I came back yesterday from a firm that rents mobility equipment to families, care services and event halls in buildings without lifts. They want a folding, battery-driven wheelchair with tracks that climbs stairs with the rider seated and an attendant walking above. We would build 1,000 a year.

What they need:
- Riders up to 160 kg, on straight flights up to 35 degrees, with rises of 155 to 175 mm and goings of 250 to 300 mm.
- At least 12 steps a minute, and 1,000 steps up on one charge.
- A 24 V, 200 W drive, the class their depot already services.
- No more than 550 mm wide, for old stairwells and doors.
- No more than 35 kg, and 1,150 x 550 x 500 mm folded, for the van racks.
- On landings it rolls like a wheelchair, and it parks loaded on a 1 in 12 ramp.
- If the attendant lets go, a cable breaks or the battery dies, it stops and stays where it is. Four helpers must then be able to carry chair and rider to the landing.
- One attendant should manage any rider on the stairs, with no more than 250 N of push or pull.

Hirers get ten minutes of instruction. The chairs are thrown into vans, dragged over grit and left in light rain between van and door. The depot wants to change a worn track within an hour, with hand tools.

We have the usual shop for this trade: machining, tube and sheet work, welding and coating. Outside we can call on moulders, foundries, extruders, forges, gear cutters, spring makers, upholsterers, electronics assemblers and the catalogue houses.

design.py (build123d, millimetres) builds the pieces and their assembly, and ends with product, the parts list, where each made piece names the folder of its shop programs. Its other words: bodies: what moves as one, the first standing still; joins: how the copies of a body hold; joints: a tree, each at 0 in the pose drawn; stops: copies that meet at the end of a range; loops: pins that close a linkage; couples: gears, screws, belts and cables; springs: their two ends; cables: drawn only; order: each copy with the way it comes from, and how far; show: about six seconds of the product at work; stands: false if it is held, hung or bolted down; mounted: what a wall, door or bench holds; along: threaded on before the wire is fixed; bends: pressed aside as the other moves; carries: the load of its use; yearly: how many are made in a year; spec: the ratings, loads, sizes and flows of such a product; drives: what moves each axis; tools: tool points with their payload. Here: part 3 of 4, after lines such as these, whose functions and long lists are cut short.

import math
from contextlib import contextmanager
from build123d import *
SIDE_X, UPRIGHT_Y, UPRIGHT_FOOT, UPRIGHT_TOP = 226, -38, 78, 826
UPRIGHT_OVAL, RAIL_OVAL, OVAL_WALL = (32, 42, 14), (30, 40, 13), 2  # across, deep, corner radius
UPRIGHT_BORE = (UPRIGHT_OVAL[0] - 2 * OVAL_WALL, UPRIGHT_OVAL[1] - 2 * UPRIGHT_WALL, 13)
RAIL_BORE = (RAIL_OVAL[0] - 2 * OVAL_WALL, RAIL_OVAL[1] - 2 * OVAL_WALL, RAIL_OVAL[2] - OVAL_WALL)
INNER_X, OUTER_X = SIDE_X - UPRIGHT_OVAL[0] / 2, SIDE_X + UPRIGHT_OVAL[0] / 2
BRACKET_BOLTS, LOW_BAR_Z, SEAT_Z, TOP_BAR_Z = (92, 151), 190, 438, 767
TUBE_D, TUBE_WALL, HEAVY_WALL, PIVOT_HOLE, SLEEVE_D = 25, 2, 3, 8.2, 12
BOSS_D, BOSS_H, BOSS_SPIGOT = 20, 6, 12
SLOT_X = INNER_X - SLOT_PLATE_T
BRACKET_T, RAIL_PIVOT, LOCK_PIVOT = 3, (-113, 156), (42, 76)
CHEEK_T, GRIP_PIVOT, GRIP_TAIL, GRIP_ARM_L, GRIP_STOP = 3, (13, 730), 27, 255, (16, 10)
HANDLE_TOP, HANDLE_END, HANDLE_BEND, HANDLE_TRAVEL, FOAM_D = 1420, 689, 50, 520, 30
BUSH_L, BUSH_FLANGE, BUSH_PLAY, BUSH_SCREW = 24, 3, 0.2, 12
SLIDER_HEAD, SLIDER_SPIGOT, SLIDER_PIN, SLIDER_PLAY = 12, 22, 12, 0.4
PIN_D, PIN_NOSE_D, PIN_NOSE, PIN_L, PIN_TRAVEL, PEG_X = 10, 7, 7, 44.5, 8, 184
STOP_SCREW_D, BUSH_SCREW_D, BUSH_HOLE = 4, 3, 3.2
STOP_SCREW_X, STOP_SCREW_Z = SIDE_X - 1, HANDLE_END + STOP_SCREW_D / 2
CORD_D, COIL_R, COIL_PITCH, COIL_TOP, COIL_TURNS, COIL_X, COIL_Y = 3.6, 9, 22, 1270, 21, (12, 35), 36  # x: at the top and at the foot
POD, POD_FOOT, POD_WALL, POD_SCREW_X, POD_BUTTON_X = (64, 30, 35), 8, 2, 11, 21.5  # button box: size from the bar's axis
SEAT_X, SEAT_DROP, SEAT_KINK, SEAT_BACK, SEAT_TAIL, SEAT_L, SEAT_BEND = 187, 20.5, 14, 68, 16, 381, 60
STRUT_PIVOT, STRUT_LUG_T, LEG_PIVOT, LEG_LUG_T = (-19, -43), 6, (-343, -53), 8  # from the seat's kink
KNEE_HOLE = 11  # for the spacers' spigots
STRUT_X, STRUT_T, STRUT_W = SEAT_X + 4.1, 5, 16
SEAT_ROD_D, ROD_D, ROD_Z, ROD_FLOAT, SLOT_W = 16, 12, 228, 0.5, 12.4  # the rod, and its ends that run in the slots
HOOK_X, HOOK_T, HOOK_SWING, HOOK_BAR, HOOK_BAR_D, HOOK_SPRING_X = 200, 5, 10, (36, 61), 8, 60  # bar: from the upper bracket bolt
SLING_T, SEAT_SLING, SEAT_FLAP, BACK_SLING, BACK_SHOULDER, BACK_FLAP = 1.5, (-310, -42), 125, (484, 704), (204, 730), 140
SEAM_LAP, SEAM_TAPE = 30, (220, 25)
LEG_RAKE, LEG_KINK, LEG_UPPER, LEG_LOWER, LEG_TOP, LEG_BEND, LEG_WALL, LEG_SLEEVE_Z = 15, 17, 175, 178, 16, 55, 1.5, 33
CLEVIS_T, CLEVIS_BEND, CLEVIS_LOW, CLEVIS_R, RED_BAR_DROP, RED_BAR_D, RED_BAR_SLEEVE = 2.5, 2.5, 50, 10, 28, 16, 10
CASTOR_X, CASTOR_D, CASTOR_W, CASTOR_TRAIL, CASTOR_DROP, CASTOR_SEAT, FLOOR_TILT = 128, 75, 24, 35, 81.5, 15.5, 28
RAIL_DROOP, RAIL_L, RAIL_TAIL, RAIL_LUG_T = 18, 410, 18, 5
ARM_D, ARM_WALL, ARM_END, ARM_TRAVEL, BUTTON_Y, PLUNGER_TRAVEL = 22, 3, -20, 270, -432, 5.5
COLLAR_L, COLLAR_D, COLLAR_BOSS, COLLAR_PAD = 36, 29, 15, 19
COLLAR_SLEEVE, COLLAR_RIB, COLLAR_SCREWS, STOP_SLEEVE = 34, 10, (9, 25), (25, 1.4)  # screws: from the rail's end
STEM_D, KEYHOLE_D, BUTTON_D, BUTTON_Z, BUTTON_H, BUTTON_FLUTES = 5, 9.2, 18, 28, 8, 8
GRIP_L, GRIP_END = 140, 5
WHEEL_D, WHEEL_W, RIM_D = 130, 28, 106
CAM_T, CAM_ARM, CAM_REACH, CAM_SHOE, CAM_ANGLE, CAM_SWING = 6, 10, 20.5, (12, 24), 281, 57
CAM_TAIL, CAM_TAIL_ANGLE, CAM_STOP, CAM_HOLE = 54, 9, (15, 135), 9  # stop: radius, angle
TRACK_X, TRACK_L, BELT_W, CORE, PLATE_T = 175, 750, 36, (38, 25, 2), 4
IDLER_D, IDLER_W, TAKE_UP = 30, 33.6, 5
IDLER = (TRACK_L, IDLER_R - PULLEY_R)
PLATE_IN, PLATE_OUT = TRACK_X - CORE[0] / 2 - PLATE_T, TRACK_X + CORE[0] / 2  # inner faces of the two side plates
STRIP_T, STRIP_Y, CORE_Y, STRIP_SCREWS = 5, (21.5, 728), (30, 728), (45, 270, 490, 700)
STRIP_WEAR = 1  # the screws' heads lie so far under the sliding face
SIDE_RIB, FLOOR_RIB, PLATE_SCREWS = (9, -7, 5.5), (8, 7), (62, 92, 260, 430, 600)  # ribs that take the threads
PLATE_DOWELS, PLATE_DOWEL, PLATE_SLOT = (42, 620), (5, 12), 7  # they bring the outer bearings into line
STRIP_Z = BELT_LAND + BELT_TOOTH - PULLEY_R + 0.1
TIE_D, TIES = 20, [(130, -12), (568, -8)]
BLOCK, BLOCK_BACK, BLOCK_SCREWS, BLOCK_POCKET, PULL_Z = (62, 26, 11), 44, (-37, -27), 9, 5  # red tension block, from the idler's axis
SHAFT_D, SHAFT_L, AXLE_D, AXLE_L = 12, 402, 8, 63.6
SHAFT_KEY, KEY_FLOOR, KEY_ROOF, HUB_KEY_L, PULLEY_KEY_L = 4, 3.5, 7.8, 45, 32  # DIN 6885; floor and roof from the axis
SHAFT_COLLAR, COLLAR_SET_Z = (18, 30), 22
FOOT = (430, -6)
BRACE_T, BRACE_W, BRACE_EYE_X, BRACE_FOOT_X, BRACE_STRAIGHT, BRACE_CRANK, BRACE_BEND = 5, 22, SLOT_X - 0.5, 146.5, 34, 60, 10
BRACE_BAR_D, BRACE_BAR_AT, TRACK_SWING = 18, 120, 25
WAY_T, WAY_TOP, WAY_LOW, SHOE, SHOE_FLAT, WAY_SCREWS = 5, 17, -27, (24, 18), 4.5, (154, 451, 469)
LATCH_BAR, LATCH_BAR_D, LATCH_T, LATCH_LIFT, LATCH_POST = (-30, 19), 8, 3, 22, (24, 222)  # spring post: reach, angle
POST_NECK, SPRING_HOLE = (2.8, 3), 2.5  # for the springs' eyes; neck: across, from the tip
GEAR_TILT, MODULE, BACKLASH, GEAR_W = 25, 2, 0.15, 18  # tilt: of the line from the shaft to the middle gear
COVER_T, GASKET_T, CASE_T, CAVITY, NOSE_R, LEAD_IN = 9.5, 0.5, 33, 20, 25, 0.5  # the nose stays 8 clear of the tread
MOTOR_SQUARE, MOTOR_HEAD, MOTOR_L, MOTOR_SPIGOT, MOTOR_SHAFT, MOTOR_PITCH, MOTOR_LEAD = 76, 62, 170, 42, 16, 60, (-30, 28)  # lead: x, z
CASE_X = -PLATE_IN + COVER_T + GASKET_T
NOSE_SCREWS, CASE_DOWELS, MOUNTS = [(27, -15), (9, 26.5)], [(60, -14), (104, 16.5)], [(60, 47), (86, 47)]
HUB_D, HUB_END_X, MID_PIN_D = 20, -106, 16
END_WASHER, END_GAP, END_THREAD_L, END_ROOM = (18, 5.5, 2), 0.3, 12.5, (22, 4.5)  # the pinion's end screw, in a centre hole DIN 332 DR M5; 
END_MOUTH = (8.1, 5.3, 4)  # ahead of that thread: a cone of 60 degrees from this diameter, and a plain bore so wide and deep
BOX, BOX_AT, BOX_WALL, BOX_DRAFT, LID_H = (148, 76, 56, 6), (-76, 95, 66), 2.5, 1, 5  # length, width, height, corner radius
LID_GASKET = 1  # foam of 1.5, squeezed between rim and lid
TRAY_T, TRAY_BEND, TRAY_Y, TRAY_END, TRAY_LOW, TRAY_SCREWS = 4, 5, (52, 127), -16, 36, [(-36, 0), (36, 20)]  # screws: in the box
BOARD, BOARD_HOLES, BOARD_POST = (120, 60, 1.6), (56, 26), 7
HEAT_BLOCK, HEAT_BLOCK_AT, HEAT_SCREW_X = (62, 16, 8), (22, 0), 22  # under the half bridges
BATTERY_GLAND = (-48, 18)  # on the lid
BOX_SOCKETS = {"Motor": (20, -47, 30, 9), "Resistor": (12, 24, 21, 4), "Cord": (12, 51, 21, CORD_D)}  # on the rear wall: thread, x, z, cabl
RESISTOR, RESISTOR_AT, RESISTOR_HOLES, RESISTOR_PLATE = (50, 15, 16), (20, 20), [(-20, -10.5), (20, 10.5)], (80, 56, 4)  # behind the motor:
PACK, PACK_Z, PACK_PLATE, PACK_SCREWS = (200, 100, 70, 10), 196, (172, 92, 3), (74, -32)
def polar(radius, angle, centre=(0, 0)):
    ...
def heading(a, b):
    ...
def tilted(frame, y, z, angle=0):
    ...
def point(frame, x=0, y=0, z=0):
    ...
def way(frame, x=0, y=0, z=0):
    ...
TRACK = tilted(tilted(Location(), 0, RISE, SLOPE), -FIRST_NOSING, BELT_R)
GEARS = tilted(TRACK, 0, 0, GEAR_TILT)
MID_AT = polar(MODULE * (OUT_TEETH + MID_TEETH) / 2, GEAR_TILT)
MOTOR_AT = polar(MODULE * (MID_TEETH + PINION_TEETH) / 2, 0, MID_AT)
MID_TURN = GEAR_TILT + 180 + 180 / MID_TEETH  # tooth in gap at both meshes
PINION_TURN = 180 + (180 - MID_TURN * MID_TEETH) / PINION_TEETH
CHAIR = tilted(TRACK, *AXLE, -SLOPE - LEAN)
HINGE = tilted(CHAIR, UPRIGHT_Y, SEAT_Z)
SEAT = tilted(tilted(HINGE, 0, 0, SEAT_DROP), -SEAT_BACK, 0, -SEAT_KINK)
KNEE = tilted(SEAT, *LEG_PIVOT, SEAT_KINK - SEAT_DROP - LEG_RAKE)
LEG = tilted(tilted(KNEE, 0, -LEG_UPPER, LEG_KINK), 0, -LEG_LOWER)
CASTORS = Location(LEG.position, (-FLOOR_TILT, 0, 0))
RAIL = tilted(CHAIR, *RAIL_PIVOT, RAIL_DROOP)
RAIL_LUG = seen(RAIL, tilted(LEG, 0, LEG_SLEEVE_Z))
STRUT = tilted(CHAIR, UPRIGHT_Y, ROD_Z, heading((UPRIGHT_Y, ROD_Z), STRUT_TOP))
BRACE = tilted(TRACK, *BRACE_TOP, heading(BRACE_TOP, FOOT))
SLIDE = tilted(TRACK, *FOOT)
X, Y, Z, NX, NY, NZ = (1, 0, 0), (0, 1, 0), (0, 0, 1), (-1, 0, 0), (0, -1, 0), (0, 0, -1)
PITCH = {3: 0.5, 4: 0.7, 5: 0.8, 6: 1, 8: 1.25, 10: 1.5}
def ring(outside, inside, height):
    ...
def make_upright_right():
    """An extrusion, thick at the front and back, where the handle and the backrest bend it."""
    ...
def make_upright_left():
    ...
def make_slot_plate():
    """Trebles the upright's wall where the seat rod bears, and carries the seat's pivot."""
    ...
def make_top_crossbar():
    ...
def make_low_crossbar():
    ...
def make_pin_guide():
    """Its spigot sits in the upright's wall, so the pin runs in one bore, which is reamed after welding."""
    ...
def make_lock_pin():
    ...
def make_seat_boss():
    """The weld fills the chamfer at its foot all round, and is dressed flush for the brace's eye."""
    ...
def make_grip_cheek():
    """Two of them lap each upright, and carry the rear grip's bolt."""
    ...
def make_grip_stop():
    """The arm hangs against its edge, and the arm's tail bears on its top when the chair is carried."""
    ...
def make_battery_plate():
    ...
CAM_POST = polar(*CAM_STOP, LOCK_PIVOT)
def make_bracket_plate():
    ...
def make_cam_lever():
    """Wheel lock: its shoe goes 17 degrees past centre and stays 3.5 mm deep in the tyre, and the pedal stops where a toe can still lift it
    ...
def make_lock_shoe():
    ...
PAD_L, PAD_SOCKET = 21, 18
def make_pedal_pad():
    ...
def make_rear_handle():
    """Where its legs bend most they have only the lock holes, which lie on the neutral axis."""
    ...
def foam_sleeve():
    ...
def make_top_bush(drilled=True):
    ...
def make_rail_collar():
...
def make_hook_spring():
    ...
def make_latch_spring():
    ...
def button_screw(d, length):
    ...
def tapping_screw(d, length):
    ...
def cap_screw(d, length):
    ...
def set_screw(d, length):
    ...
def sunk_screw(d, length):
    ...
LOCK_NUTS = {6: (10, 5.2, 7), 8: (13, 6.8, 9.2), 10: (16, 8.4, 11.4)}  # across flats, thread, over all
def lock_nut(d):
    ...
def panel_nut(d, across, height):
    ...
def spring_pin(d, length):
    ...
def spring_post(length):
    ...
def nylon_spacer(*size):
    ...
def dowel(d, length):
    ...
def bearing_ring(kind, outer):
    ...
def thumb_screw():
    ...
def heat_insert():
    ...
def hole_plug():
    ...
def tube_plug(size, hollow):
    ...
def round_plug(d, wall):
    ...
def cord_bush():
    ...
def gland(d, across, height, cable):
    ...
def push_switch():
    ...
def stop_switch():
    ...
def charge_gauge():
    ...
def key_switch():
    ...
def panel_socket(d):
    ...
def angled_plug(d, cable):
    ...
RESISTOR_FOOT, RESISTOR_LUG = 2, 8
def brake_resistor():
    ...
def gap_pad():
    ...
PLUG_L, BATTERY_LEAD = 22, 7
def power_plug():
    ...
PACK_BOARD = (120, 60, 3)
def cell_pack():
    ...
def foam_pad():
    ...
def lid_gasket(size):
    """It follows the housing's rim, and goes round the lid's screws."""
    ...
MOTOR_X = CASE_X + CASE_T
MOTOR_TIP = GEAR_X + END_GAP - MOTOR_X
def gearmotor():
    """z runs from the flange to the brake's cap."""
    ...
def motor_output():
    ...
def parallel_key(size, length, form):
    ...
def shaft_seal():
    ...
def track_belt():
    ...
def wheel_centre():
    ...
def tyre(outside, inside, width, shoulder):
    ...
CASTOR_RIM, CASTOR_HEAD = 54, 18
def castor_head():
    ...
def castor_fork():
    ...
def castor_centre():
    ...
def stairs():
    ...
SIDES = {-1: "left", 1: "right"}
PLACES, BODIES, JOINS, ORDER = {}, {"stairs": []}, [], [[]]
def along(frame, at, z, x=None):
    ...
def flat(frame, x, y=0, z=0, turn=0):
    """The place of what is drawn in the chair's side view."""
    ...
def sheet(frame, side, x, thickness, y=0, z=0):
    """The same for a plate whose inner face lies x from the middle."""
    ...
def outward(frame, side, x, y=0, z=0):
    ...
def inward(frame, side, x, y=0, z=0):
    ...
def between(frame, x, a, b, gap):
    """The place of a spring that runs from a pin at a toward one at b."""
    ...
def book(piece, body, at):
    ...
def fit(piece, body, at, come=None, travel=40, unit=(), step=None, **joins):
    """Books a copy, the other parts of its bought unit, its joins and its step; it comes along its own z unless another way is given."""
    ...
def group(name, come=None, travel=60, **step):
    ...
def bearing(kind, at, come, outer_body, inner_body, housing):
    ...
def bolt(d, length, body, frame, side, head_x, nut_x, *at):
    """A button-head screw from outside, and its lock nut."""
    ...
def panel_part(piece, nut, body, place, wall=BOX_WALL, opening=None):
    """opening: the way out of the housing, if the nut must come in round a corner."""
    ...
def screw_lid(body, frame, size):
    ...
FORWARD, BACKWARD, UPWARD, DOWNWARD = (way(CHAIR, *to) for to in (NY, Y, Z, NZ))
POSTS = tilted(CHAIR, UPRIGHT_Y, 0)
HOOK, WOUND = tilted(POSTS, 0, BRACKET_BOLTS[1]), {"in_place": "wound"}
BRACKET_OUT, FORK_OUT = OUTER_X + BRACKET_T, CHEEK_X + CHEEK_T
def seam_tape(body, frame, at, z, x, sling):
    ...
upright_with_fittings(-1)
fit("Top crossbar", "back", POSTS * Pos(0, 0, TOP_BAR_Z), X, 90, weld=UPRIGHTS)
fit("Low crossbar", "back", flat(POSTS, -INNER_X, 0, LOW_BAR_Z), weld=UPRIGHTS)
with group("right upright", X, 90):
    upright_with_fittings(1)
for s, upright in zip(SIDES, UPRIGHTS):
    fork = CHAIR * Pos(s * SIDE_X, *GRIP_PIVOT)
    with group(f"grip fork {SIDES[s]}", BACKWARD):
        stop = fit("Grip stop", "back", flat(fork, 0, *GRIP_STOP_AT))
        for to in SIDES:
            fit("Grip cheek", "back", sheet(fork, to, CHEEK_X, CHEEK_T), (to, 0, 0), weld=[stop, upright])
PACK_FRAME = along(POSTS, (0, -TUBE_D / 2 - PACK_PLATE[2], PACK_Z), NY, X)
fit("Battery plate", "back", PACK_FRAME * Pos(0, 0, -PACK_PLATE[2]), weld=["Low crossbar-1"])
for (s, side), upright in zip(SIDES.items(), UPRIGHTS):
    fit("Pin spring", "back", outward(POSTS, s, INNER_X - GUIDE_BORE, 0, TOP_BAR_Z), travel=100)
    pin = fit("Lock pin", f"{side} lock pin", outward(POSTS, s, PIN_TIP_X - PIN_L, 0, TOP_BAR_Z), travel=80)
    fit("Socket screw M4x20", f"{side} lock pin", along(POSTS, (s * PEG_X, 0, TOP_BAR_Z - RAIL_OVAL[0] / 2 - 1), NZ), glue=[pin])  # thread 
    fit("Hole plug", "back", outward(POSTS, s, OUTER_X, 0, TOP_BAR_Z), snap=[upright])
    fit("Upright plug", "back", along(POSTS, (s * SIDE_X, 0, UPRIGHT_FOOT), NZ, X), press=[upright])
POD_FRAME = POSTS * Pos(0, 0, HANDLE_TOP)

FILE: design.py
with group("rear handle", UPWARD, 180, aside={f"{name}-{k}": (-s * PIN_TRAVEL, 0, 0) for k, s in enumerate(SIDES, 1) for name in ("Lock pin", "Socket screw M4x20")}):
    fit("Rear handle", "handle", POSTS)
    fit("Foam sleeve", "handle", POD_FRAME, step={"along": "Rear handle-1"})
    for s in SIDES:
        fit("Top bush", "back", POSTS * Pos(s * SIDE_X, 0, UPRIGHT_TOP), DOWNWARD, 160)
        fit("Handle slider", "handle", POSTS * Pos(s * SIDE_X, 0, HANDLE_END), DOWNWARD)
        fit("Spring pin 4x24", "handle", along(POSTS, (s * SIDE_X, 0, HANDLE_END + SLIDER_PIN), Y), press=["Rear handle-1"])
    fit("Cord bush", "handle", along(POD_FRAME, (0, 0, -TUBE_D / 2), NZ), press=["Rear handle-1"])
    fit("Cord stop", "handle", POD_FRAME * Pos(0, 0, TUBE_D / 2 + 1))
    with group("button box", UPWARD):
        fit("Button box", "handle", POD_FRAME)
        fit("Button nut M12", "handle", along(POD_FRAME * STOP_PLACE, (0, 0, -POD_WALL), NZ, X), DOWNWARD)
        fit("Stop button", "handle", POD_FRAME * STOP_PLACE)
        for s in SIDES:
            panel_part("Push button", "Button nut M12", "handle", POD_FRAME * Pos(s * POD_BUTTON_X, 0, POD[2]) * Rot(0, 0, 90), POD_WALL)
    for s in SIDES:
        fit("Tapping screw 3.5x38", "handle", along(POD_FRAME, (s * POD_SCREW_X, 0, -TUBE_D / 2), NZ), travel=45)
fit("Back sling", "back", POSTS, step=WOUND)
seam_tape("back", POSTS, (0, LAP_Y - SLING_T / 2, FLAP_LOW - LAP_L + SEAM_TAPE[1] / 2), NY, X, "Back sling-1")
for s in SIDES:
    seam_tape("back", POSTS, (s * (WRAP_X - LAP_L + SEAM_TAPE[1] / 2), LAP_Y - SLING_T / 2, sum(BACK_SLING) / 2), NY, Z, "Back sling-1")
    fit("Screw M3x6", "back", along(POSTS, (s * SIDE_X, UPRIGHT_OVAL[1] / 2, UPRIGHT_TOP - BUSH_SCREW), Y))
    fit("Stop screw M4x8, thread lock", "back", along(POSTS, (s * STOP_SCREW_X, BACK_Y + SLING_T / 2, STOP_SCREW_Z), Y))  # the handle's slider stops under its tip

# rear grips
for s, side in SIDES.items():
    hanging, body = along(CHAIR, (s * SIDE_X, GRIP_PIVOT[0], GRIP_PIVOT[1] + GRIP_TAIL), NZ, NX), f"{side} rear grip"
    with group(body, BACKWARD):
        arm = fit("Grip arm", body, hanging)
        fit("Grip", body, hanging * Pos(0, 0, GRIP_ARM_L + GRIP_END - GRIP_L), travel=GRIP_L, glue=[arm])
        for to in SIDES:
            fit("Grip spacer", body, along(CHAIR, (s * SIDE_X + to * ARM_D / 2, *GRIP_PIVOT), (to, 0, 0)), press=[arm])
    bolt(8, 50, "back", CHAIR, s, SIDE_X + FORK_OUT, SIDE_X - FORK_OUT, *GRIP_PIVOT)

# seat struts: the rod goes into its slots aslant, and is swung level
with group("seat struts", turn={"at": point(POSTS, -ROD_L / 2, 0, ROD_Z + SEAT_ROD_D / 2), "axis": BACKWARD, "angle": -16}, path=[(5.5, 0, 0), way(CHAIR, 0, -120)]):
    fit("Seat rod", "struts", flat(STRUT, 0))
    for s in SIDES:
        fit("Seat strut", "struts", sheet(STRUT, s, STRUT_X, STRUT_T), (s, 0, 0), weld=["Seat rod-1"])

# wheel brackets and locks
for s, side in SIDES.items():
    for z in BRACKET_BOLTS:
        fit("Spacer tube 8x32", "back", outward(POSTS, s, INNER_X, 0, z))
    plates = [fit("Bracket plate", "back", sheet(CHAIR, s, x, BRACKET_T), (s * to, 0, 0), 20) for x, to in ((BRACKET_X, -1), (OUTER_X, 1))]
    bolt(8, 50, "back", POSTS, s, BRACKET_OUT, BRACKET_X, 0, BRACKET_BOLTS[0])
    lever, body = flat(CHAIR, s * SIDE_X, *LOCK_PIVOT), f"{side} wheel lock"
    with group(body, BACKWARD):
        cam = fit("Cam lever", body, lever * Pos(0, 0, -CAM_T / 2))
        fit("Lock shoe", body, lever * Pos(*polar(CAM_REACH, CAM_ANGLE), -CAM_SHOE[1] / 2), weld=[cam])
        fit("Pedal pad", body, along(lever * Rot(0, 0, CAM_TAIL_ANGLE), (CAM_TAIL + PAD_L - PAD_SOCKET, 0, 0), NX, Z), way(lever, *polar(1, CAM_TAIL_ANGLE)), glue=[cam])
        for to in SIDES:
            fit("Cam spacer", body, along(lever, (0, 0, to * CAM_T / 2), (0, 0, to)), press=[cam])
    bolt(6, 45, "back", CHAIR, s, BRACKET_OUT, BRACKET_X, *LOCK_PIVOT)
    fit("Spring pin 5x36", "back", outward(CHAIR, s, SIDE_X, *CAM_POST), press=plates)

# seat hooks, on the upper bracket bolts
HOOK_SLEEVE = BRACKET_X - HOOK_X + 0.3
with group("seat hooks", turn={"at": point(HOOK), "axis": X, "angle": -HOOK_SWING}, path=[way(CHAIR, 0, 0, -20), way(CHAIR, 0, 70)]):
    fit("Hook bar", "hook", flat(HOOK, 0, *HOOK_BAR))
    for s in SIDES:
        fit("Seat hook", "hook", sheet(HOOK, s, HOOK_X, HOOK_T), (s, 0, 0), weld=["Hook bar-1"])
for s in SIDES:
    fit("Spacer tube 8x7", "back", inward(HOOK, s, BRACKET_X))
    fit("Screw M8x60", "back", outward(HOOK, s, BRACKET_OUT), travel=65)
    fit("Washer M8", "back", inward(HOOK, s, BRACKET_X - HOOK_SLEEVE), travel=20)
    fit("Lock nut M8", "back", inward(HOOK, s, BRACKET_X - HOOK_SLEEVE - 1.6), travel=16)
    fit("Spring post 4x40", "back", along(HOOK, (s * HOOK_SPRING_X, 0, HOOK_POST[1] + POST_NECK[1] - 20), Z), DOWNWARD, press=["Low crossbar-1"])
    fit("Hook spring", "back", between(HOOK, s * HOOK_SPRING_X, HOOK_POST, HOOK_BAR, EYE_GAP), X)

# brace, its foot and its latch
for s in SIDES:
    fit("Brace strut", "brace", BRACE * Rot(0, 90 - 90 * s, 0), (-s, 0, 0), 15)
fit("Brace bar", "brace", flat(BRACE, -BRACE_BAR_L / 2, BRACE_BAR_AT), way(BRACE, *Z))
for s in SIDES:
    fit("Screw M6x20", "brace", outward(BRACE, s, BRACE_FOOT_X, BRACE_BAR_AT))
with group("latch", way(TRACK, *NY)):
    fit("Latch bar", "latch", flat(SLIDE, 0, *LATCH_BAR, heading(LATCH_TIP, LATCH_BAR)))
    for s in SIDES:
        fit("Latch link", "latch", sheet(SLIDE, s, LATCH_X, LATCH_T), (s, 0, 0), weld=["Latch bar-1"])
POST_FRAME = flat(SLIDE, 0, turn=LATCH_POST[1])
fit("Foot rod", "foot", flat(SLIDE, 0), travel=FOOT_ROD_L)
fit("Spring post 4x30", "foot", along(POST_FRAME, (LATCH_POST[0] - 15, 0, 0), X), press=["Foot rod-1"])
fit("Latch spring", "foot", between(SLIDE, 0, LATCH_TIP, LATCH_BAR, EYE_GAP), X)
for s in SIDES:
    fit("Brace shoe", "foot", outward(SLIDE, s, WAY_X), press=["Foot rod-1"])
    fit("Brace guide", "tracks", sheet(TRACK, s, WAY_X, WAY_T), (s, 0, 0))

# seat
SEAT_HINGE_X, STRUT_LUG_X = SLOT_X - BOSS_H, SEAT_X - STRUT_LUG_T / 2

with group("seat", FORWARD, 120):
    hoop = fit("Seat hoop", "seat", SEAT)
    for s in SIDES:
        fit("Strut lug", "seat", sheet(SEAT, s, STRUT_LUG_X, STRUT_LUG_T, *STRUT_PIVOT), way(SEAT, *NZ), weld=[hoop])
        lug = fit("Leg lug", "seat", sheet(SEAT, s, SEAT_X - LEG_LUG_T / 2, LEG_LUG_T, *LEG_PIVOT), way(SEAT, *NZ), weld=[hoop])
        for to in SIDES:
            fit("Knee spacer", "seat", along(KNEE, (s * SEAT_X + to * LEG_LUG_T / 2, 0, 0), (to, 0, 0)), press=[lug])
        fit("Seat sleeve", "back", inward(HINGE, s, SEAT_HINGE_X))
        fit("Seat plug", "seat", along(tilted(HINGE, 0, 0, SEAT_DROP), (s * SEAT_X, SEAT_TAIL, 0), Y), press=[hoop])
for k, s in enumerate(SIDES, 1):
    fit("Screw M8x40", "back", inward(HINGE, s, SEAT_HINGE_X - SLEEVE_L - SLEEVE_FLANGE), travel=45, glue=[f"Seat boss-{k}"])  # thread locker
    fit("Nylon washer 6x1", "seat", outward(SEAT, s, STRUT_LUG_X + STRUT_LUG_T, *STRUT_PIVOT), FORWARD)
    bolt(6, 20, "seat", SEAT, s, STRUT_X + STRUT_T + 0.1, STRUT_LUG_X, *STRUT_PIVOT)

# leg frame and castors
CASTOR_FRAMES = [CASTORS * Pos(s * CASTOR_X, 0, -CASTOR_SEAT) for s in SIDES]
with group("leg frame", way(KNEE, *NY)):
    legs = fit("Leg frame", "legs", LEG)
    fit("Footrest", "legs", CASTORS, way(CASTORS, *Y), weld=[legs])
    for (s, side), castor in zip(SIDES.items(), CASTOR_FRAMES):
        fit("Leg sleeve", "legs", outward(LEG, s, 0, 0, LEG_SLEEVE_Z), weld=[legs])
        fit("Castor sleeve", "legs", along(CASTORS, (s * CASTOR_X, 0, 0), NZ), weld=[legs])
        fit("Spacer tube 6x25", "legs", outward(KNEE, s, SEAT_X - TUBE_D / 2 - 0.1, 0, -RED_BAR_DROP))
        fit("Clevis", "legs", KNEE * Pos(s * SEAT_X, 0, 0), way(KNEE, *NY), weld=[legs])
        wheel = flat(castor, 0, CASTOR_TRAIL, CASTOR_SEAT - CASTOR_DROP)
        fit("Castor head", "legs", castor, way(castor, *NZ), unit=[("Castor fork", f"{side} castor")])
        ORDER[-1][-1]["put"] += [book(piece, f"{side} castor wheel", wheel) for piece in ("Castor wheel", "Castor tyre")]
        fit("Screw M10x60", "legs", castor * Pos(0, 0, CASTOR_SEAT - CASTOR_SLEEVE[0][1]), travel=60)
        fit("Lock nut M10", "legs", along(castor, (0, 0, -CASTOR_HEAD), NZ), travel=15)
    fit("Red crossbar", "legs", flat(KNEE, -RED_BAR_L / 2, 0, -RED_BAR_DROP), way(KNEE, *NY))
    for s in SIDES:
        fit("Screw M6x45", "legs", outward(KNEE, s, SEAT_X + CLEVIS_OUT, 0, -RED_BAR_DROP), travel=50)
for s in SIDES:
    bolt(8, 40, "legs", KNEE, s, SEAT_X + CLEVIS_OUT, SEAT_X - CLEVIS_OUT)

# rails and front handles
RAIL_FRAMES = [along(RAIL, (s * SIDE_X, 0, 0), NY, X) for s in SIDES]
RAIL_LUG_X = SIDE_X - RAIL_OVAL[0] / 2 - RAIL_LUG_T
for (s, side), frame in zip(SIDES.items(), RAIL_FRAMES):
    arm, knob, nose = f"{side} front handle", f"{side} button", frame * Pos(0, 0, RAIL_L)
    button = RAIL * Pos(s * SIDE_X, BUTTON_Y, 0)
    with group(f"{side} rail", way(RAIL, *Z)):
        rail = fit("Rail", "rails", frame)
        fit("Rail lug", "rails", sheet(RAIL, s, RAIL_LUG_X, RAIL_LUG_T, *RAIL_LUG), (-s, 0, 0), weld=[rail])
        fit("Rail plug", "rails", along(frame, (0, 0, -RAIL_TAIL), NZ, X), press=[rail])
        with group(arm, way(frame, *Z), RAIL_L):
            tube = fit("Front handle", arm, frame * Pos(0, 0, -ARM_END))
            fit("Rail slider", arm, frame * Pos(0, 0, -ARM_END), way(frame, *NZ))
            fit("Spring pin 4x20", arm, along(frame, (0, 0, SLIDER_PIN - ARM_END), Y), press=[tube])
            fit("Stop sleeve", arm, frame * Pos(0, 0, -ARM_END), travel=ARM_L + 10, glue=[tube])
            collar = fit("Rail collar", "rails", nose, travel=220)
            fit("Grip", arm, nose * Pos(0, 0, COLLAR_L), travel=GRIP_L, glue=[tube])
        plunger = fit("Plunger", knob, button)
        fit("Plunger bush", "rails", button, press=[collar])
        fit("Button spring", "rails", button * Pos(0, 0, PLUNGER_BUSH[-1][1]))
        fit("Red button", knob, button * Pos(0, 0, BUTTON_Z), glue=[plunger])
        fit("Spacer tube 8x32", "back", outward(RAIL, s, INNER_X))
        for to in SIDES:
            fit("Nylon washer 12x1", "back", along(RAIL, (s * SIDE_X + to * RAIL_OVAL[0] / 2, 0, 0), (to, 0, 0)))
    bolt(8, 50, "back", RAIL, s, BRACKET_OUT, BRACKET_X)
    bolt(8, 60, "legs", RAIL, s, RAIL_LUG_X + RAIL_LUG_T + 0.1, LEG_SLEEVE_X[0], *RAIL_LUG)
    for back in COLLAR_SCREWS:
        fit("Screw M5x8", "rails", along(nose, (0, -RAIL_OVAL[1] / 2, -back), NY))

# battery
with group("battery", FORWARD):
    case = fit("Battery case", "back", PACK_FRAME)
    for s in SIDES:
        fit("Insert M5", "back", along(PACK_FRAME, (s * PACK_SCREWS[0], PACK_SCREWS[1], 0), NZ), press=[case])  # knurled and set hot
    for piece, place in zip(("Power socket", "Key switch", "Charge gauge"), PACK_PLACES):
        panel_part(piece, "Panel nut M20", "back", PACK_FRAME * place, opening=way(PACK_FRAME, 0, 0, PACK[2]))
    cells = fit("Cell pack", "back", PACK_FRAME * Pos(0, 0, BOX_WALL), travel=80)
    fit("Foam pad", "back", PACK_FRAME * Pos(0, 0, BOX_WALL + CELL_BLOCK[2] + PACK_BOARD[2]), glue=[cells])
    fit("Battery gasket", "back", PACK_FRAME * Pos(0, 0, PACK[2]), glue=[case])
    fit("Battery lid", "back", PACK_FRAME * Pos(0, 0, PACK[2] + LID_GASKET))
    screw_lid("back", PACK_FRAME, PACK)
for s in SIDES:
    fit("Thumb screw M5", "back", along(PACK_FRAME, (s * PACK_SCREWS[0], PACK_SCREWS[1], -PACK_PLATE[2]), NZ))

# track unit
BOX_FRAME, GEAR_FRAME, TRACK_UP = TRACK * Pos(*BOX_AT), flat(GEARS, GEAR_X), way(TRACK, *Z)
BOARD_FRAME, COVER_FRAME, CASE_FRAME = BOX_FRAME * Pos(0, 0, BOX_WALL + BOARD_POST), flat(TRACK, -PLATE_IN), flat(TRACK, CASE_X)
MOTOR_FRAME, MID_FRAME, PINION_FRAME = flat(TRACK, MOTOR_X, *MOTOR_AT), flat(TRACK, GEAR_X, *MID_AT, MID_TURN), flat(TRACK, GEAR_X, *MOTOR_AT, PINION_TURN)
RESISTOR_FRAME = along(TRACK, (RESISTOR_AT[0], TIES[0][0] - TIE_D / 2, RESISTOR_AT[1]), Y, NX)
PLUG_FRAMES = {name: BOX_FRAME * place * Rot(0, 0, 90 * (name != "Cord")) for name, place in BOX_PLACES.items()}
GLAND_PLACE, INNER_PLATES = BOX_FRAME * Pos(*BATTERY_GLAND, BOX[2] + LID_GASKET + LID_H), ["Inner plate left-1", "Inner plate right-1"]


def bearing_cup(x, to):
    seat = along(TRACK, (x, 0, 0), (to, 0, 0), Y)
    with group(f"bearing cup at {x:.0f}", (to, 0, 0)):
        cup = fit("Bearing cup", "tracks", seat)
        bearing("6901", seat * Pos(0, 0, -PLATE_T), NZ, "tracks", "shaft", cup)
    for at in CUP_SCREWS:
        fit("Screw M4x6", "tracks", seat * Pos(*at, CUP_SEAT))


def shaft_key(x, length):
    fit(f"Parallel key 4x{length}", "shaft", along(GEARS, (x, KEY_FLOOR, 0), Y, X), travel=15)


def tension_block(hub, to):
    block = along(hub, (0, 0, to * (CORE[0] / 2 + PLATE_T)), (0, 0, to), X)
    fit("Tension block", "tracks", block)
    for x in BLOCK_SCREWS:
        fit("Socket screw M4x20", "tracks", block * Pos(x, 0, BLOCK_SEAT))
    fit("Socket screw M4x25", "tracks", along(block, (PULL_SEAT, 0, PULL_Z), X))


with group("track unit", way(TRACK, *NZ), 160):
    fit("Inner plate left", "tracks", sheet(TRACK, -1, PLATE_IN, PLATE_T))
    for at in TIES:
        fit("Tie tube", "tracks", flat(TRACK, -PLATE_IN, *at), weld=INNER_PLATES)
    fit("Inner plate right", "tracks", sheet(TRACK, 1, PLATE_IN, PLATE_T))
    for (s, side), inner in zip(SIDES.items(), INNER_PLATES):
        fit(f"Track core {side}", "tracks", TRACK * Pos(s * TRACK_X, 0, CORE_Z), (s, 0, 0), weld=[inner])
    fit("Resistor plate", "tracks", RESISTOR_FRAME * Pos(0, 0, -RESISTOR_PLATE[2]), TRACK_UP, weld=["Tie tube-1"])
    fit("Brake resistor", "tracks", RESISTOR_FRAME)
    for at in RESISTOR_HOLES:
        fit("Screw M3x6", "tracks", RESISTOR_FRAME * Pos(*at, RESISTOR_FOOT))
    for s in SIDES:
        fit("Slide strip", "tracks", TRACK * Pos(s * TRACK_X, 0, STRIP_Z), way(TRACK, *NZ))
        for y in STRIP_SCREWS:
            fit("Sunk screw M4x12", "tracks", along(TRACK, (s * TRACK_X, y, STRIP_Z + STRIP_WEAR), NZ))
    bearing_cup(PLATE_IN, -1)
    with group("gearbox", path=[(8, 0, 0), way(TRACK, 0, 0, 100)]):
        case = fit("Gear case", "tracks", CASE_FRAME)
        bearing(HUB_BEARING, CASE_FRAME * Pos(0, 0, CAVITY), NZ, "tracks", "shaft", case)
        for at in CASE_DOWELS:
            fit("Dowel 4x12", "tracks", along(CASE_FRAME, (*at, DOWEL_SEAT), NZ), press=[case])
        fit("Dowel 16x32", "tracks", along(CASE_FRAME, (*MID_AT, CAVITY + PIN_SEAT), NZ), press=[case])
        with group("gearmotor", X):
            fit("Gearmotor", "tracks", MOTOR_FRAME, unit=[("Gearmotor output", "pinion")])
            fit("Parallel key", "pinion", along(PINION_FRAME, (PINION_KEY_FLOOR, 0, GEAR_W / 2 + END_GAP), X, Z))
            fit("Pinion", "pinion", PINION_FRAME, NX)
            fit("End washer", "pinion", along(PINION_FRAME, (0, 0, 0), NZ))
            fit("Screw M5x12", "pinion", along(PINION_FRAME, (0, 0, -END_WASHER[2]), NZ))
        for at in MOTOR_HOLES:
            fit("Socket screw M5x75", "tracks", MOTOR_FRAME * Pos(*at, MOTOR_HEAD), travel=MOTOR_L + 20)
        fit("Shim 16x29x1", "tracks", MID_FRAME * Pos(0, 0, GEAR_W), NX)
        with group("middle gear", NX):
            gear = fit("Middle gear", "middle gear", MID_FRAME)
            fit("Needle bearing", "middle gear", MID_FRAME * Pos(0, 0, (GEAR_W - NEEDLE_W) / 2), press=[gear])
        fit("Shim 16x29x1", "tracks", MID_FRAME * Pos(0, 0, -1.2), NX)
        fit("Output gear", "shaft", GEAR_FRAME, NX, 80)
        fit("Shaft seal", "tracks", along(CASE_FRAME, (0, 0, CASE_T), NZ), X, press=[case])
        fit("Gasket", "tracks", CASE_FRAME * Pos(0, 0, -GASKET_T), NX)
        with group("gear cover", NX):
            cover = fit("Gear cover", "tracks", COVER_FRAME)
            bearing(HUB_BEARING, COVER_FRAME * Pos(0, 0, COVER_T - BEARINGS[HUB_BEARING][3]), Z, "tracks", "shaft", cover)
        for at in CASE_SCREWS:
            fit("Sunk screw M5x20", "tracks", along(COVER_FRAME, (*at, 0), NZ), travel=30)
    fit("Controller tray", "tracks", TRACK, NX)
    for at in MOUNTS:
        fit("Screw M6x16", "tracks", outward(TRACK, -1, TRAY_T / 2 - TRAY_X, *at), travel=20)
    fit("Shaft collar", "shaft", flat(GEARS, HUB_END_X), X)
    with group("drive shaft", NX, SHAFT_L + 10):
        fit("Drive shaft", "shaft", flat(GEARS, 0))
        shaft_key(*KEYSEATS[1])
    fit("Set screw M4x4", "shaft", along(GEARS, (HUB_END_X + COLLAR_SET_Z, SHAFT_R + 4, 0), Y), travel=10)
    for s, side in SIDES.items():
        hub, out = flat(TRACK, s * TRACK_X, *IDLER), (s, 0, 0)
        shaft_key(*KEYSEATS[1 + s])
        fit("Drive pulley", "shaft", flat(GEARS, s * TRACK_X), out, 60)
        fit("Set screw M5x12", "shaft", along(GEARS, (s * TRACK_X, KEY_FLOOR + SHAFT_KEY + 12, 0), Y), travel=25)
        for y in PLATE_DOWELS:
            fit("Dowel 5x12", "tracks", inward(TRACK, s, PLATE_OUT + PLATE_T, y, FOOT[1]), out, press=[f"Track core {side}-1"])
        fit("Idler axle", "tracks", hub, out, 70)
        tension_block(hub, -s)
        fit("Spacer ring 8x2", "tracks", along(hub, (0, 0, -s * IDLER_W / 2), (0, 0, -s)), out, 70)
        with group(f"{side} idler", out, 70):
            roller = fit("Idler roller", f"{side} idler", hub)
            for to in SIDES:
                bearing("608", along(hub, (0, 0, to * (IDLER_W / 2 - 7)), (0, 0, to)), Z, f"{side} idler", "tracks", roller)
        fit("Spacer ring 8x2", "tracks", along(hub, (0, 0, s * IDLER_W / 2), (0, 0, s)))
        fit("Track belt", "tracks", flat(TRACK, s * TRACK_X - BELT_W / 2), out, 70)
        fit(f"Outer plate {side}", "tracks", sheet(TRACK, s, PLATE_OUT, PLATE_T), out)
        for y in PLATE_SCREWS:
            fit("Sunk screw M4x12", "tracks", outward(TRACK, s, PLATE_OUT + PLATE_T, y, FOOT[1]))
        bearing_cup(s * (PLATE_OUT + PLATE_T), s)
        tension_block(hub, s)
        fit("Pivot bush", "back", inward(CHAIR, s, BRACKET_X), (s, 0, 0))
    block = fit("Heat block", "tracks", BOX_FRAME * Pos(*HEAT_BLOCK_AT))
    for at in HEAT_SCREWS:
        fit("Sunk screw M4x12", "tracks", BOX_FRAME * Pos(*at, HEAT_BLOCK[2]))
    fit("Controller case", "tracks", BOX_FRAME, glue=[block])  # sealed round the block with silicone
    for at in TRAY_SCREWS:
        fit("Screw M4x8", "tracks", BOX_FRAME * Pos(*at, BOX_WALL), travel=70)
    fit("Gap pad", "tracks", BOX_FRAME * Pos(*HEAT_BLOCK_AT, HEAT_BLOCK[2]), travel=70, glue=[block])
    fit("Controller board", "tracks", BOARD_FRAME, travel=70)
    for at in BOARD_SCREWS:
        fit("Tapping screw 2.9x6.5", "tracks", BOX_FRAME * Pos(*at, BOX_WALL + BOARD_POST + BOARD[2]), travel=10)
    for name, place in BOX_PLACES.items():
        fit(f"{name} socket", "tracks", BOX_FRAME * place)
        fit("Panel nut M20" if name == "Motor" else "Button nut M12", "tracks", along(BOX_FRAME * place, (0, 0, -BOX_WALL), NZ, X), step={"path": [way(TRACK, 0, -17), way(TRACK, 0, 0, 50)]})
        fit(f"{name} plug", "tracks", PLUG_FRAMES[name], travel=20, press=[f"{name} socket-1"])  # pushed in, and locked by its threaded ring
    fit("Controller gasket", "tracks", BOX_FRAME * Pos(0, 0, BOX[2]), glue=["Controller case-1"])
    with group("controller lid", TRACK_UP):
        fit("Controller lid", "tracks", BOX_FRAME * Pos(0, 0, BOX[2] + LID_GASKET))
        panel_part("Gland M16", "Gland nut M16", "tracks", GLAND_PLACE)
    screw_lid("tracks", BOX_FRAME, BOX)

# wheels, plug and slings
for s, side in SIDES.items():
    for y in WAY_SCREWS:
        fit("Screw M6x20", "tracks", inward(TRACK, s, WAY_X, y, FOOT[1]), travel=24)
    hub = flat(CHAIR, s * SIDE_X)
    with group(f"{side} wheel", way(CHAIR, 0, *polar(1, 250)), 120):
        centre = fit("Wheel centre", f"{side} wheel", hub, unit=[("Wheel tyre", f"{side} wheel")])
        fit("Spacer tube 8x14", "back", hub * Pos(0, 0, 7 - WHEEL_W / 2))
        for to in SIDES:
            bearing("608", along(hub, (0, 0, to * (WHEEL_W / 2 - 7)), (0, 0, to)), Z, f"{side} wheel", "back", centre)
    for to in SIDES:
        fit("Spacer ring 8x2", "back", along(hub, (0, 0, to * WHEEL_W / 2), (0, 0, to)), DOWNWARD, 80)
    fit("Screw M8x65", "back", outward(CHAIR, s, BRACKET_OUT), travel=70)
    fit("Washer M8", "back", inward(CHAIR, s, BRACKET_X - PIVOT_BUSH[-1][1]), travel=20)
    fit("Lock nut M8", "back", inward(CHAIR, s, BRACKET_X - PIVOT_BUSH[-1][1] - 1.6), travel=16)
PLUG_FRAME = PACK_FRAME * SOCKET_PLACE
fit("Power plug", "back", PLUG_FRAME, travel=20, press=["Power socket-1"])  # pushed in, and locked by its threaded ring
fit("Seat sling", "seat", SEAT, step=WOUND)
fit("Seam strap", "seat", along(SEAT, (0, sum(SEAT_SLING) / 2, -TUBE_D / 2), Z, Y), step=WOUND, sew=["Seat sling-1"])
seam_tape("seat", SEAT, (0, SEAT_SLING[0] + SEAM_LAP / 2, -TUBE_D / 2 - PLY - SLING_T), NZ, X, "Seat sling-1")
fit("Stairs", "stairs", Location(), way(TRACK, *NZ), 300)

# ================================================================ pieces
WHITE, BLACK, RED, ANODISED, ZINC = "#eceef0 paint", "#19191b paint", "#c4161c paint", "black anodised", "zinc steel"
BLACK_PLASTIC, RED_PLASTIC, GREY_PLASTIC, BLACK_OXIDE = "#1d1d1f plastic", "#d8262a plastic", "#a9b2b4 plastic", "blackened steel"
# The welded aluminium frames (back, rails, tracks) are used as welded, with 110 MPa left beside their seams.
ALLOY, STEEL, STRONG_STEEL = "aluminium 6061-T6", "mild steel S235", "structural steel S355"
MADE = {  # piece: function, material, finish
    "Upright left": (make_upright_left, ALLOY, WHITE), "Upright right": (make_upright_right, ALLOY, WHITE),
    "Top crossbar": (make_top_crossbar, ALLOY, WHITE), "Low crossbar": (make_low_crossbar, ALLOY, WHITE),
    "Pin guide": (make_pin_guide, ALLOY, WHITE), "Slot plate": (make_slot_plate, ALLOY, WHITE), "Seat boss": (make_seat_boss, ALLOY, WHITE),
    "Grip cheek": (make_grip_cheek, ALLOY, WHITE), "Grip stop": (make_grip_stop, ALLOY, WHITE), "Battery plate": (make_battery_plate, ALLOY, WHITE),
    "Hook bar": (make_hook_bar, STRONG_STEEL, RED), "Lock shoe": (make_lock_shoe, STEEL, BLACK), "Lock pin": (make_lock_pin, "stainless steel 303", "stainless steel"),
    "Rear handle": (make_rear_handle, ALLOY, ANODISED), "Top bush": (make_top_bush, "acetal (POM)", "white plastic"),
    "Handle slider": (make_handle_slider, "acetal (POM)", BLACK_PLASTIC), "Button box": (make_button_box, "ABS", "#c9c8c2 plastic"),
    "Grip arm": (make_grip_arm, ALLOY, ANODISED), "Grip": (make_grip, "TPE", "black rubber"), "Grip spacer": (make_grip_spacer, "brass C360", "brass"),
    "Seat rod": (make_seat_rod, STRONG_STEEL, RED), "Seat strut": (make_seat_strut, STRONG_STEEL, RED), "Seat hook": (make_seat_hook, STRONG_STEEL, RED),
    "Bracket plate": (make_bracket_plate, STEEL, BLACK), "Cam lever": (make_cam_lever, STRONG_STEEL, BLACK), "Pedal pad": (make_pedal_pad, "ABS", RED_PLASTIC),
    "Brace strut": (make_brace_strut, STRONG_STEEL, BLACK), "Brace bar": (make_brace_bar, ALLOY, BLACK), "Brace guide": (make_brace_guide, STEEL, BLACK_OXIDE),
    "Latch bar": (make_latch_bar, STRONG_STEEL, RED), "Latch link": (make_latch_link, STEEL, RED), "Foot rod": (make_foot_rod, "steel C45", RED),
    "Brace shoe": (make_brace_shoe, "acetal (POM)", BLACK_PLASTIC),
    "Seat hoop": (make_seat_hoop, STRONG_STEEL, WHITE), "Strut lug": (make_strut_lug, STRONG_STEEL, WHITE), "Leg lug": (make_leg_lug, STRONG_STEEL, WHITE),
    "Seat sleeve": (make_seat_sleeve, "free-cutting steel 11SMnPb30", ZINC),
    "Leg frame": (make_leg_frame, STEEL, BLACK), "Footrest": (make_footrest, STEEL, BLACK), "Leg sleeve": (make_leg_sleeve, STEEL, BLACK),
    "Castor sleeve": (make_castor_sleeve, STEEL, BLACK), "Clevis": (make_clevis, STEEL, BLACK), "Red crossbar": (make_red_crossbar, ALLOY, RED),
    "Rail": (make_rail, ALLOY, WHITE), "Rail lug": (make_rail_lug, ALLOY, WHITE), "Rail collar": (make_rail_collar, "PA6-GF30", BLACK_PLASTIC),
    "Front handle": (make_front_handle, "aluminium 7075-T6", ANODISED), "Rail slider": (make_rail_slider, "acetal (POM)", BLACK_PLASTIC),
    "Stop sleeve": (make_stop_sleeve, ALLOY, "aluminium"),
    "Plunger": (make_plunger, "stainless steel 303", "stainless steel"), "Plunger bush": (make_plunger_bush, "brass C360", "brass"),
    "Red button": (make_red_button, "ABS", RED_PLASTIC),
    "Battery case": (make_battery_case, "ABS V0", BLACK_PLASTIC), "Battery lid": (make_battery_lid, "ABS V0", BLACK_PLASTIC),
    "Inner plate left": (make_inner_plate_left, ALLOY, BLACK), "Inner plate right": (make_inner_plate_right, ALLOY, BLACK),
    "Outer plate left": (make_outer_plate_left, ALLOY, BLACK), "Outer plate right": (make_outer_plate_right, ALLOY, BLACK),
    "Tie tube": (make_tie_tube, ALLOY, BLACK), "Resistor plate": (make_resistor_plate, ALLOY, BLACK),
    "Track core left": (make_track_core_left, ALLOY, BLACK), "Track core right": (make_track_core_right, ALLOY, BLACK),
    "Slide strip": (make_slide_strip, "HDPE", BLACK_PLASTIC), "Idler roller": (make_idler_roller, ALLOY, ANODISED),
    "Idler axle": (make_idler_axle, "stainless steel 303", "stainless steel"), "Tension block": (make_tension_block, ALLOY, RED),
    "Bearing cup": (make_bearing_cup, ALLOY, ANODISED), "Pivot bush": (make_pivot_bush, "free-cutting steel 11SMnPb30", ZINC),
    "Drive pulley": (make_drive_pulley, ALLOY, ANODISED), "Drive shaft": (make_drive_shaft, "alloy steel 42CrMo4", ZINC),
    "Shaft collar": (make_shaft_collar, "free-cutting steel 11SMnPb30", ZINC),
    "Gear case": (make_gear_case, ALLOY, "aluminium"), "Gear cover": (make_gear_cover, ALLOY, "aluminium"), "Gasket": (make_gasket, "card", "card"),
    "Output gear": (make_output_gear, "alloy steel 42CrMo4", "steel"), "Middle gear": (make_middle_gear, "alloy steel 42CrMo4", "steel"),
    "Pinion": (make_pinion, "alloy steel 42CrMo4", "steel"),

    "Controller tray": (make_controller_tray, "aluminium 5052-H32", ANODISED), "Heat block": (make_heat_block, ALLOY, "aluminium"),
    "Controller case": (make_controller_case, "ABS V0", BLACK_PLASTIC),
    "Controller lid": (make_controller_lid, "ABS V0", BLACK_PLASTIC), "Controller board": (make_controller_board, "FR4", "green plastic"),
    "Seat sling": (make_seat_sling, "fabric", "#151515 fabric"), "Back sling": (make_back_sling, "fabric", "#151515 fabric"),
    "Pin spring": (make_pin_spring, "spring steel", "steel"), "Button spring": (make_button_spring, "spring steel", "steel"),
    "Hook spring": (make_hook_spring, "spring steel", "steel"), "Latch spring": (make_latch_spring, "spring steel", "steel"),
}


def bought(name, material, finish, **more):
    return {"bought": name, "material": material, "finish": finish, **more}


def thread(male, d, pitch, start, end):
    return {"male": male, "d": d, "pitch": pitch, "from": [0, 0, start], "to": [0, 0, end]}


MOTOR = "brushless DC gear motor 24 V 200 W, 3000 rpm, 90:1, with Hall sensors and spring-applied brake 1 N m"
WHEEL, CASTOR = "solid wheel 130 x 28, rubber on nylon, for two 608 bearings, 120 kg", "shrouded swivel castor 75 x 24, bolt hole 10.2, 70 kg"
POLES = {"Motor": "3 poles 20 A and 7 poles 2 A, 60 V", "Resistor": "2 poles, 60 V 5 A", "Cord": "4 poles, 60 V 5 A"}
BOUGHT = {  # piece: function, its sizes, entry
    **{f"Screw M{d}x{l}": (button_screw, (d, l), {"bought": f"ISO7380 M{d}x{l}", "finish": BLACK_OXIDE if d < 5 else ZINC})
       for d, l in ((3, 6), (4, 6), (4, 8), (5, 8), (5, 12), (6, 16), (6, 20), (6, 45), (8, 40), (8, 50), (8, 60), (8, 65), (10, 60))},
    "Stop screw M4x8, thread lock": (button_screw, (STOP_SCREW_D, 8), {"bought": "ISO7380 M4x8", "finish": ZINC}),
    **{f"Socket screw M{d}x{l}": (cap_screw, (d, l), {"bought": f"ISO4762 M{d}x{l}", "finish": BLACK_OXIDE}) for d, l in ((4, 20), (4, 25), (5, 75))},
    **{f"Set screw M{d}x{l}": (set_screw, (d, l), {"bought": f"ISO4026 M{d}x{l}"}) for d, l in ((4, 4), (5, 12))},
    **{f"Sunk screw M{d}x{l}": (sunk_screw, (d, l), {"bought": f"ISO10642 M{d}x{l}"}) for d, l in ((4, 12), (5, 20))},
    **{f"Tapping screw {d}x{l}": (tapping_screw, (d, l), {"bought": f"TAPPING {d}x{l}"}) for d, l in ((2.9, 6.5), (2.9, 13), (3.5, 38))},
    **{f"Lock nut M{d}": (lock_nut, (d,), {"bought": f"ISO7040 M{d}"}) for d in LOCK_NUTS},
    **{f"Dowel {d}x{l}": (dowel, (d, l), {"bought": f"ISO2338 {d}x{l}"}) for d, l in ((4, 12), PLATE_DOWEL)},
    **{f"Spring pin {d}x{l}": (spring_pin, (d, l), bought(f"slotted spring pin ISO 8752 {d} x {l}, heavy duty", "spring steel", BLACK_OXIDE))
       for d, l in ((4, 20), (4, 24), (5, 36))},
    **{f"Spring post 4x{l}": (spring_post, (l,), bought(f"grooved pin with neck DIN 1469 C 4 x {l}", "steel", ZINC)) for l in (30, 40)},
    **{f"Bearing {kind} {part} ring": (bearing_ring, (kind, part == "outer"), {"bought": f"BEARING {kind}"}) for kind in BEARINGS for part in ("outer", "inner")},
    **{piece: (ring, size, bought("nylon spacer {1} x {0} x {2}".format(*size), "PA6", BLACK_PLASTIC))
       for piece, size in (("Nylon washer 6x1", (14, 6.4, 1)), ("Nylon washer 12x1", (20, 12.4, 1)))},
    **{piece: (nylon_spacer, size, bought("nylon shoulder spacer {1} x {0} x {2:g}, spigot {3} x {4}".format(*size), "PA6", BLACK_PLASTIC))
       for piece, size in (("Cam spacer", (12, 6.2, (UPRIGHT_OVAL[0] - CAM_T) / 2, CAM_HOLE, 2.8)), ("Knee spacer", (16, PIVOT_HOLE, (TUBE_D - LEG_LUG_T) / 2, KNEE_HOLE, 3.8)))},
    **{piece: (ring, size, bought("steel spacer {1} x {0} x {2:g}".format(*size), "steel", ZINC))
       for piece, size in (("Spacer ring 8x2", (12, 8.1, 2)), ("Spacer tube 8x14", (12, 8.1, WHEEL_W - 14)), ("Spacer tube 8x7", (SLEEVE_D, 8.1, HOOK_SLEEVE)),
                           ("Spacer tube 8x32", (SLEEVE_D, 8.1, UPRIGHT_OVAL[0])))},
    "Spacer tube 6x25": (ring, (RED_BAR_SLEEVE, 6.4, TUBE_D + 0.2), bought("bare steel spacer 6.4 x 10 x 25.2", "steel", "steel")),
    "Washer M8": (ring, (16, 8.4, 1.6), {"bought": "ISO7089 M8"}),
    "End washer": (ring, END_WASHER, bought("large washer DIN 440 R M5, 5.5 x 18 x 2", "steel", ZINC)),
    "Shim 16x29x1": (ring, (29, MID_PIN_D + 0.1, 1), bought("thrust washer AS 1629, 16 x 29 x 1, hardened steel", "steel", "steel")),
    "Dowel 16x32": (dowel, (MID_PIN_D, 32), bought("hardened dowel pin DIN 6325 16 x 32", "bearing steel 100Cr6", "steel")),
    "Needle bearing": (ring, (NEEDLE_D, MID_PIN_D + 0.04, NEEDLE_W), bought("drawn cup needle bearing HK1616, 16 x 22 x 16", "bearing steel 100Cr6", "steel", grams=16)),
    "Parallel key": (parallel_key, (PINION_KEY, GEAR_W, "B"), bought("parallel key DIN6885 B 5 x 5 x 18, steel C45", "steel C45", "steel")),
    **{f"Parallel key 4x{l}": (parallel_key, (SHAFT_KEY, l, "A"), bought(f"parallel key DIN6885 A 4 x 4 x {l}, steel C45", "steel C45", "steel")) for l in (HUB_KEY_L, PULLEY_KEY_L)},
    "Shaft seal": (shaft_seal, (), bought("rotary shaft seal 20 x 28 x 4, nbr", "rubber", "black rubber", grams=3)),
    "Insert M5": (heat_insert, (), {"bought": "INSERT M5x8"}),
    "Thumb screw M5": (thumb_screw, (), bought("knurled thumb screw M5 x 10, with collar, head 20 x 11.5", "stainless steel 303", "stainless steel", threads=[thread(True, 5, 0.8, 0, -10)])),
    "Hole plug": (hole_plug, (), bought("shallow hole plug 10.2 mm", "PA6", "white plastic")),
    "Upright plug": (tube_plug, (UPRIGHT_OVAL, UPRIGHT_BORE), bought("ribbed tube end plug for oval tube 42 x 32, walls 2 to 4", "HDPE", BLACK_PLASTIC)),
    "Rail plug": (tube_plug, (RAIL_OVAL, RAIL_BORE), bought("tube end plug for oval tube 40 x 30 x 2", "HDPE", BLACK_PLASTIC)),
    "Seat plug": (round_plug, (TUBE_D, TUBE_WALL), bought("tube end plug for round tube 25 x 2", "HDPE", BLACK_PLASTIC)),
    "Cord stop": (ring, (7, CORD_D, 5), bought("crimp-on strain relief ring for a 3.6 mm cord", "brass C260", "brass")),
    "Cord bush": (cord_bush, (), bought("flanged cable bush 4 x 6 x 26", "PA6", BLACK_PLASTIC)),
    "Foam sleeve": (foam_sleeve, (), bought("foam grip tube 25 x 30, cut to length", "foam", "black rubber", grams=25)),
    "Push button": (push_switch, (), bought("sealed panel push button 12 mm, flush, momentary, 2 NO, 36 V 2 A", "PA6", "#c9c8c2 plastic", threads=[thread(True, 12, 0.75, 0, -9)])),
    "Stop button": (stop_switch, (), bought("latching stop button 12 mm, red mushroom head 18, 1 NC, 36 V 2 A", "PA6", RED_PLASTIC, threads=[thread(True, 12, 0.75, 0, -9)])),
    "Button nut M12": (panel_nut, (12, 14, 2.5), bought("panel nut M12 x 0.75", "brass C360", "nickel", threads=[thread(False, 12, 0.75, 0, 2.5)])),
    "Seam strap": (webbing, (SEAT_SLING[1] - SEAT_SLING[0], STRAP_W), bought("polyester webbing 50 mm, cut to length", "fabric", "#151515 fabric")),
    "Seam tape": (webbing, SEAM_TAPE, bought("polyester webbing 25 mm, cut to length", "fabric", "#151515 fabric")),
    "Gland M16": (gland, (16, 19, 25, BATTERY_LEAD), {"bought": "GLAND M16", "finish": BLACK_PLASTIC}),
    "Gland nut M16": (panel_nut, (16, 22, 5), bought("lock nut M16 x 1.5 for a cable gland", "PA6", BLACK_PLASTIC, threads=[thread(False, 16, 1.5, 0, 5)])),
    "Panel nut M20": (panel_nut, (20, 23, 3), bought("panel nut M20 x 1", "brass C360", "nickel", threads=[thread(False, 20, 1, 0, 3)])),
    **{f"{name} socket": (panel_socket, (d,), bought(f"circular panel socket M{d}, {POLES[name]}, keyed", "PA6", BLACK_PLASTIC, threads=[thread(True, d, 1 if d > 12 else 0.75, 0, -10)]))
       for name, (d, *_) in BOX_SOCKETS.items()},
    **{f"{name} plug": (angled_plug, (d, lead), bought(f"angled circular cable plug, {POLES[name]}, keyed", "PA6", BLACK_PLASTIC)) for name, (d, _, _, lead) in BOX_SOCKETS.items()},
    "Brake resistor": (brake_resistor, (), bought("aluminium-housed wirewound resistor 10 ohm 50 W", "aluminium", ANODISED, grams=30)),
    "Gap pad": (gap_pad, (), bought("self-adhesive insulating thermal gap pad 62 x 16 x 2, 3 W/mK", "silicone", "#8d99a6 rubber")),
    "Charge gauge": (charge_gauge, (), bought("panel battery gauge M20, 5 LED bars, for 7 lithium-ion cells, 30 V 10 mA", "PA6", BLACK_PLASTIC, grams=10, threads=[thread(True, 20, 1, 0, -10)])),
    "Key switch": (key_switch, (), bought("panel key switch M20, 2 positions, 30 V 30 A", "zinc", "nickel", grams=45, threads=[thread(True, 20, 1, 0, -10)])),
    "Power socket": (panel_socket, (20,), bought("circular panel socket M20, 2 poles, 60 V 30 A, keyed", "PA6", BLACK_PLASTIC, grams=18, threads=[thread(True, 20, 1, 0, -10)])),
    "Power plug": (power_plug, (), bought("circular cable plug, 2 poles, 60 V 30 A, keyed", "PA6", BLACK_PLASTIC, grams=24)),
    "Cell pack": (cell_pack, (), bought("lithium-ion battery pack 7S4P 18650, 25.9 V 13.2 Ah, with protection board, thermistor and 25 A fuse", "steel", "#2a62b8 plastic", grams=1450)),
    "Foam pad": (foam_pad, (), bought("self-adhesive foam pad 100 x 50 x 3", "foam", "black rubber")),
    **{f"{name} gasket": (lid_gasket, (size,), bought("self-adhesive closed-cell foam gasket 1.5 thick, cut to a rim of {0} x {1}".format(*size), "foam", "black rubber"))
       for name, size in (("Battery", PACK), ("Controller", BOX))},
    "Gearmotor": (gearmotor, (), bought(MOTOR, "steel", BLACK, grams=3800)),
    "Gearmotor output": (motor_output, (), bought(MOTOR, "steel", "steel", grams=100, threads=[thread(False, 5, PITCH[5], MOTOR_TIP + END_MOUTH[2], MOTOR_TIP + END_THREAD_L)])),
    "Track belt": (track_belt, (), bought("endless corded rubber track, HTD 8M, 206 nylon-faced teeth, 36 wide, with tread bars", "rubber", "#232324 rubber", grams=410, flexible=True)),
    "Wheel centre": (wheel_centre, (), bought(WHEEL, "PA6", BLACK_PLASTIC, grams=150)),
    "Wheel tyre": (tyre, (WHEEL_D, RIM_D, WHEEL_W - 2, 9), bought(WHEEL, "rubber", "#4a4a48 rubber", grams=120)),
    "Castor head": (castor_head, (), bought(CASTOR, "steel", GREY_PLASTIC, grams=60)),
    "Castor fork": (castor_fork, (), bought(CASTOR, "PA6", GREY_PLASTIC, grams=90)),
    "Castor wheel": (castor_centre, (), bought(CASTOR, "PA6", GREY_PLASTIC, grams=45)),
    "Castor tyre": (tyre, (CASTOR_D, CASTOR_RIM, CASTOR_W, 7), bought(CASTOR, "rubber", "#9c9a92 rubber", grams=50)),
    "Stairs": (stairs, (), bought("flight of three steps, rise 155, going 300", "concrete", "#cfcac0 paint", grams=35000, prop=True)),
}


def shape(piece):
    return MADE[piece][0]() if piece in MADE else BOUGHT[piece][0](*BOUGHT[piece][1])


if __name__ == "__main__":
    shapes = {piece: shape(piece) for piece in PLACES}
    assembly = Compound(children=[
        *[at * shapes["Upright left"] for at in PLACES["Upright left"]],  # Upright left
        *[at * shapes["Pin guide"] for at in PLACES["Pin guide"]],  # Pin guide
        *[at * shapes["Slot plate"] for at in PLACES["Slot plate"]],  # Slot plate
        *[at * shapes["Seat boss"] for at in PLACES["Seat boss"]],  # Seat boss
        *[at * shapes["Top crossbar"] for at in PLACES["Top crossbar"]],  # Top crossbar
        *[at * shapes["Low crossbar"] for at in PLACES["Low crossbar"]],  # Low crossbar
        *[at * shapes["Upright right"] for at in PLACES["Upright right"]],  # Upright right
        *[at * shapes["Grip stop"] for at in PLACES["Grip stop"]],  # Grip stop
        *[at * shapes["Grip cheek"] for at in PLACES["Grip cheek"]],  # Grip cheek
        *[at * shapes["Battery plate"] for at in PLACES["Battery plate"]],  # Battery plate
        *[at * shapes["Pin spring"] for at in PLACES["Pin spring"]],  # Pin spring
        *[at * shapes["Lock pin"] for at in PLACES["Lock pin"]],  # Lock pin
        *[at * shapes["Socket screw M4x20"] for at in PLACES["Socket screw M4x20"]],  # Socket screw M4x20
        *[at * shapes["Hole plug"] for at in PLACES["Hole plug"]],  # Hole plug
        *[at * shapes["Upright plug"] for at in PLACES["Upright plug"]],  # Upright plug
        *[at * shapes["Rear handle"] for at in PLACES["Rear handle"]],  # Rear handle
        *[at * shapes["Foam sleeve"] for at in PLACES["Foam sleeve"]],  # Foam sleeve
        *[at * shapes["Top bush"] for at in PLACES["Top bush"]],  # Top bush
        *[at * shapes["Handle slider"] for at in PLACES["Handle slider"]],  # Handle slider
        *[at * shapes["Spring pin 4x24"] for at in PLACES["Spring pin 4x24"]],  # Spring pin 4x24
        *[at * shapes["Cord bush"] for at in PLACES["Cord bush"]],  # Cord bush
        *[at * shapes["Cord stop"] for at in PLACES["Cord stop"]],  # Cord stop
        *[at * shapes["Button box"] for at in PLACES["Button box"]],  # Button box
        *[at * shapes["Button nut M12"] for at in PLACES["Button nut M12"]],  # Button nut M12
        *[at * shapes["Stop button"] for at in PLACES["Stop button"]],  # Stop button
        *[at * shapes["Push button"] for at in PLACES["Push button"]],  # Push button
        *[at * shapes["Tapping screw 3.5x38"] for at in PLACES["Tapping screw 3.5x38"]],  # Tapping screw 3.5x38
        *[at * shapes["Back sling"] for at in PLACES["Back sling"]],  # Back sling
        *[at * shapes["Seam tape"] for at in PLACES["Seam tape"]],  # Seam tape
        *[at * shapes["Screw M3x6"] for at in PLACES["Screw M3x6"]],  # Screw M3x6
        *[at * shapes["Stop screw M4x8, thread lock"] for at in PLACES["Stop screw M4x8, thread lock"]],  # Stop screw M4x8, thread lock
        *[at * shapes["Grip arm"] for at in PLACES["Grip arm"]],  # Grip arm
        *[at * shapes["Grip"] for at in PLACES["Grip"]],  # Grip
        *[at * shapes["Grip spacer"] for at in PLACES["Grip spacer"]],  # Grip spacer
        *[at * shapes["Screw M8x50"] for at in PLACES["Screw M8x50"]],  # Screw M8x50
        *[at * shapes["Lock nut M8"] for at in PLACES["Lock nut M8"]],  # Lock nut M8
        *[at * shapes["Seat rod"] for at in PLACES["Seat rod"]],  # Seat rod
        *[at * shapes["Seat strut"] for at in PLACES["Seat strut"]],  # Seat strut
        *[at * shapes["Spacer tube 8x32"] for at in PLACES["Spacer tube 8x32"]],  # Spacer tube 8x32
        *[at * shapes["Bracket plate"] for at in PLACES["Bracket plate"]],  # Bracket plate
        *[at * shapes["Cam lever"] for at in PLACES["Cam lever"]],  # Cam lever
        *[at * shapes["Lock shoe"] for at in PLACES["Lock shoe"]],  # Lock shoe
        *[at * shapes["Pedal pad"] for at in PLACES["Pedal pad"]],  # Pedal pad
        *[at * shapes["Cam spacer"] for at in PLACES["Cam spacer"]],  # Cam spacer
        *[at * shapes["Screw M6x45"] for at in PLACES["Screw M6x45"]],  # Screw M6x45
        *[at * shapes["Lock nut M6"] for at in PLACES["Lock nut M6"]],  # Lock nut M6
        *[at * shapes["Spring pin 5x36"] for at in PLACES["Spring pin 5x36"]],  # Spring pin 5x36
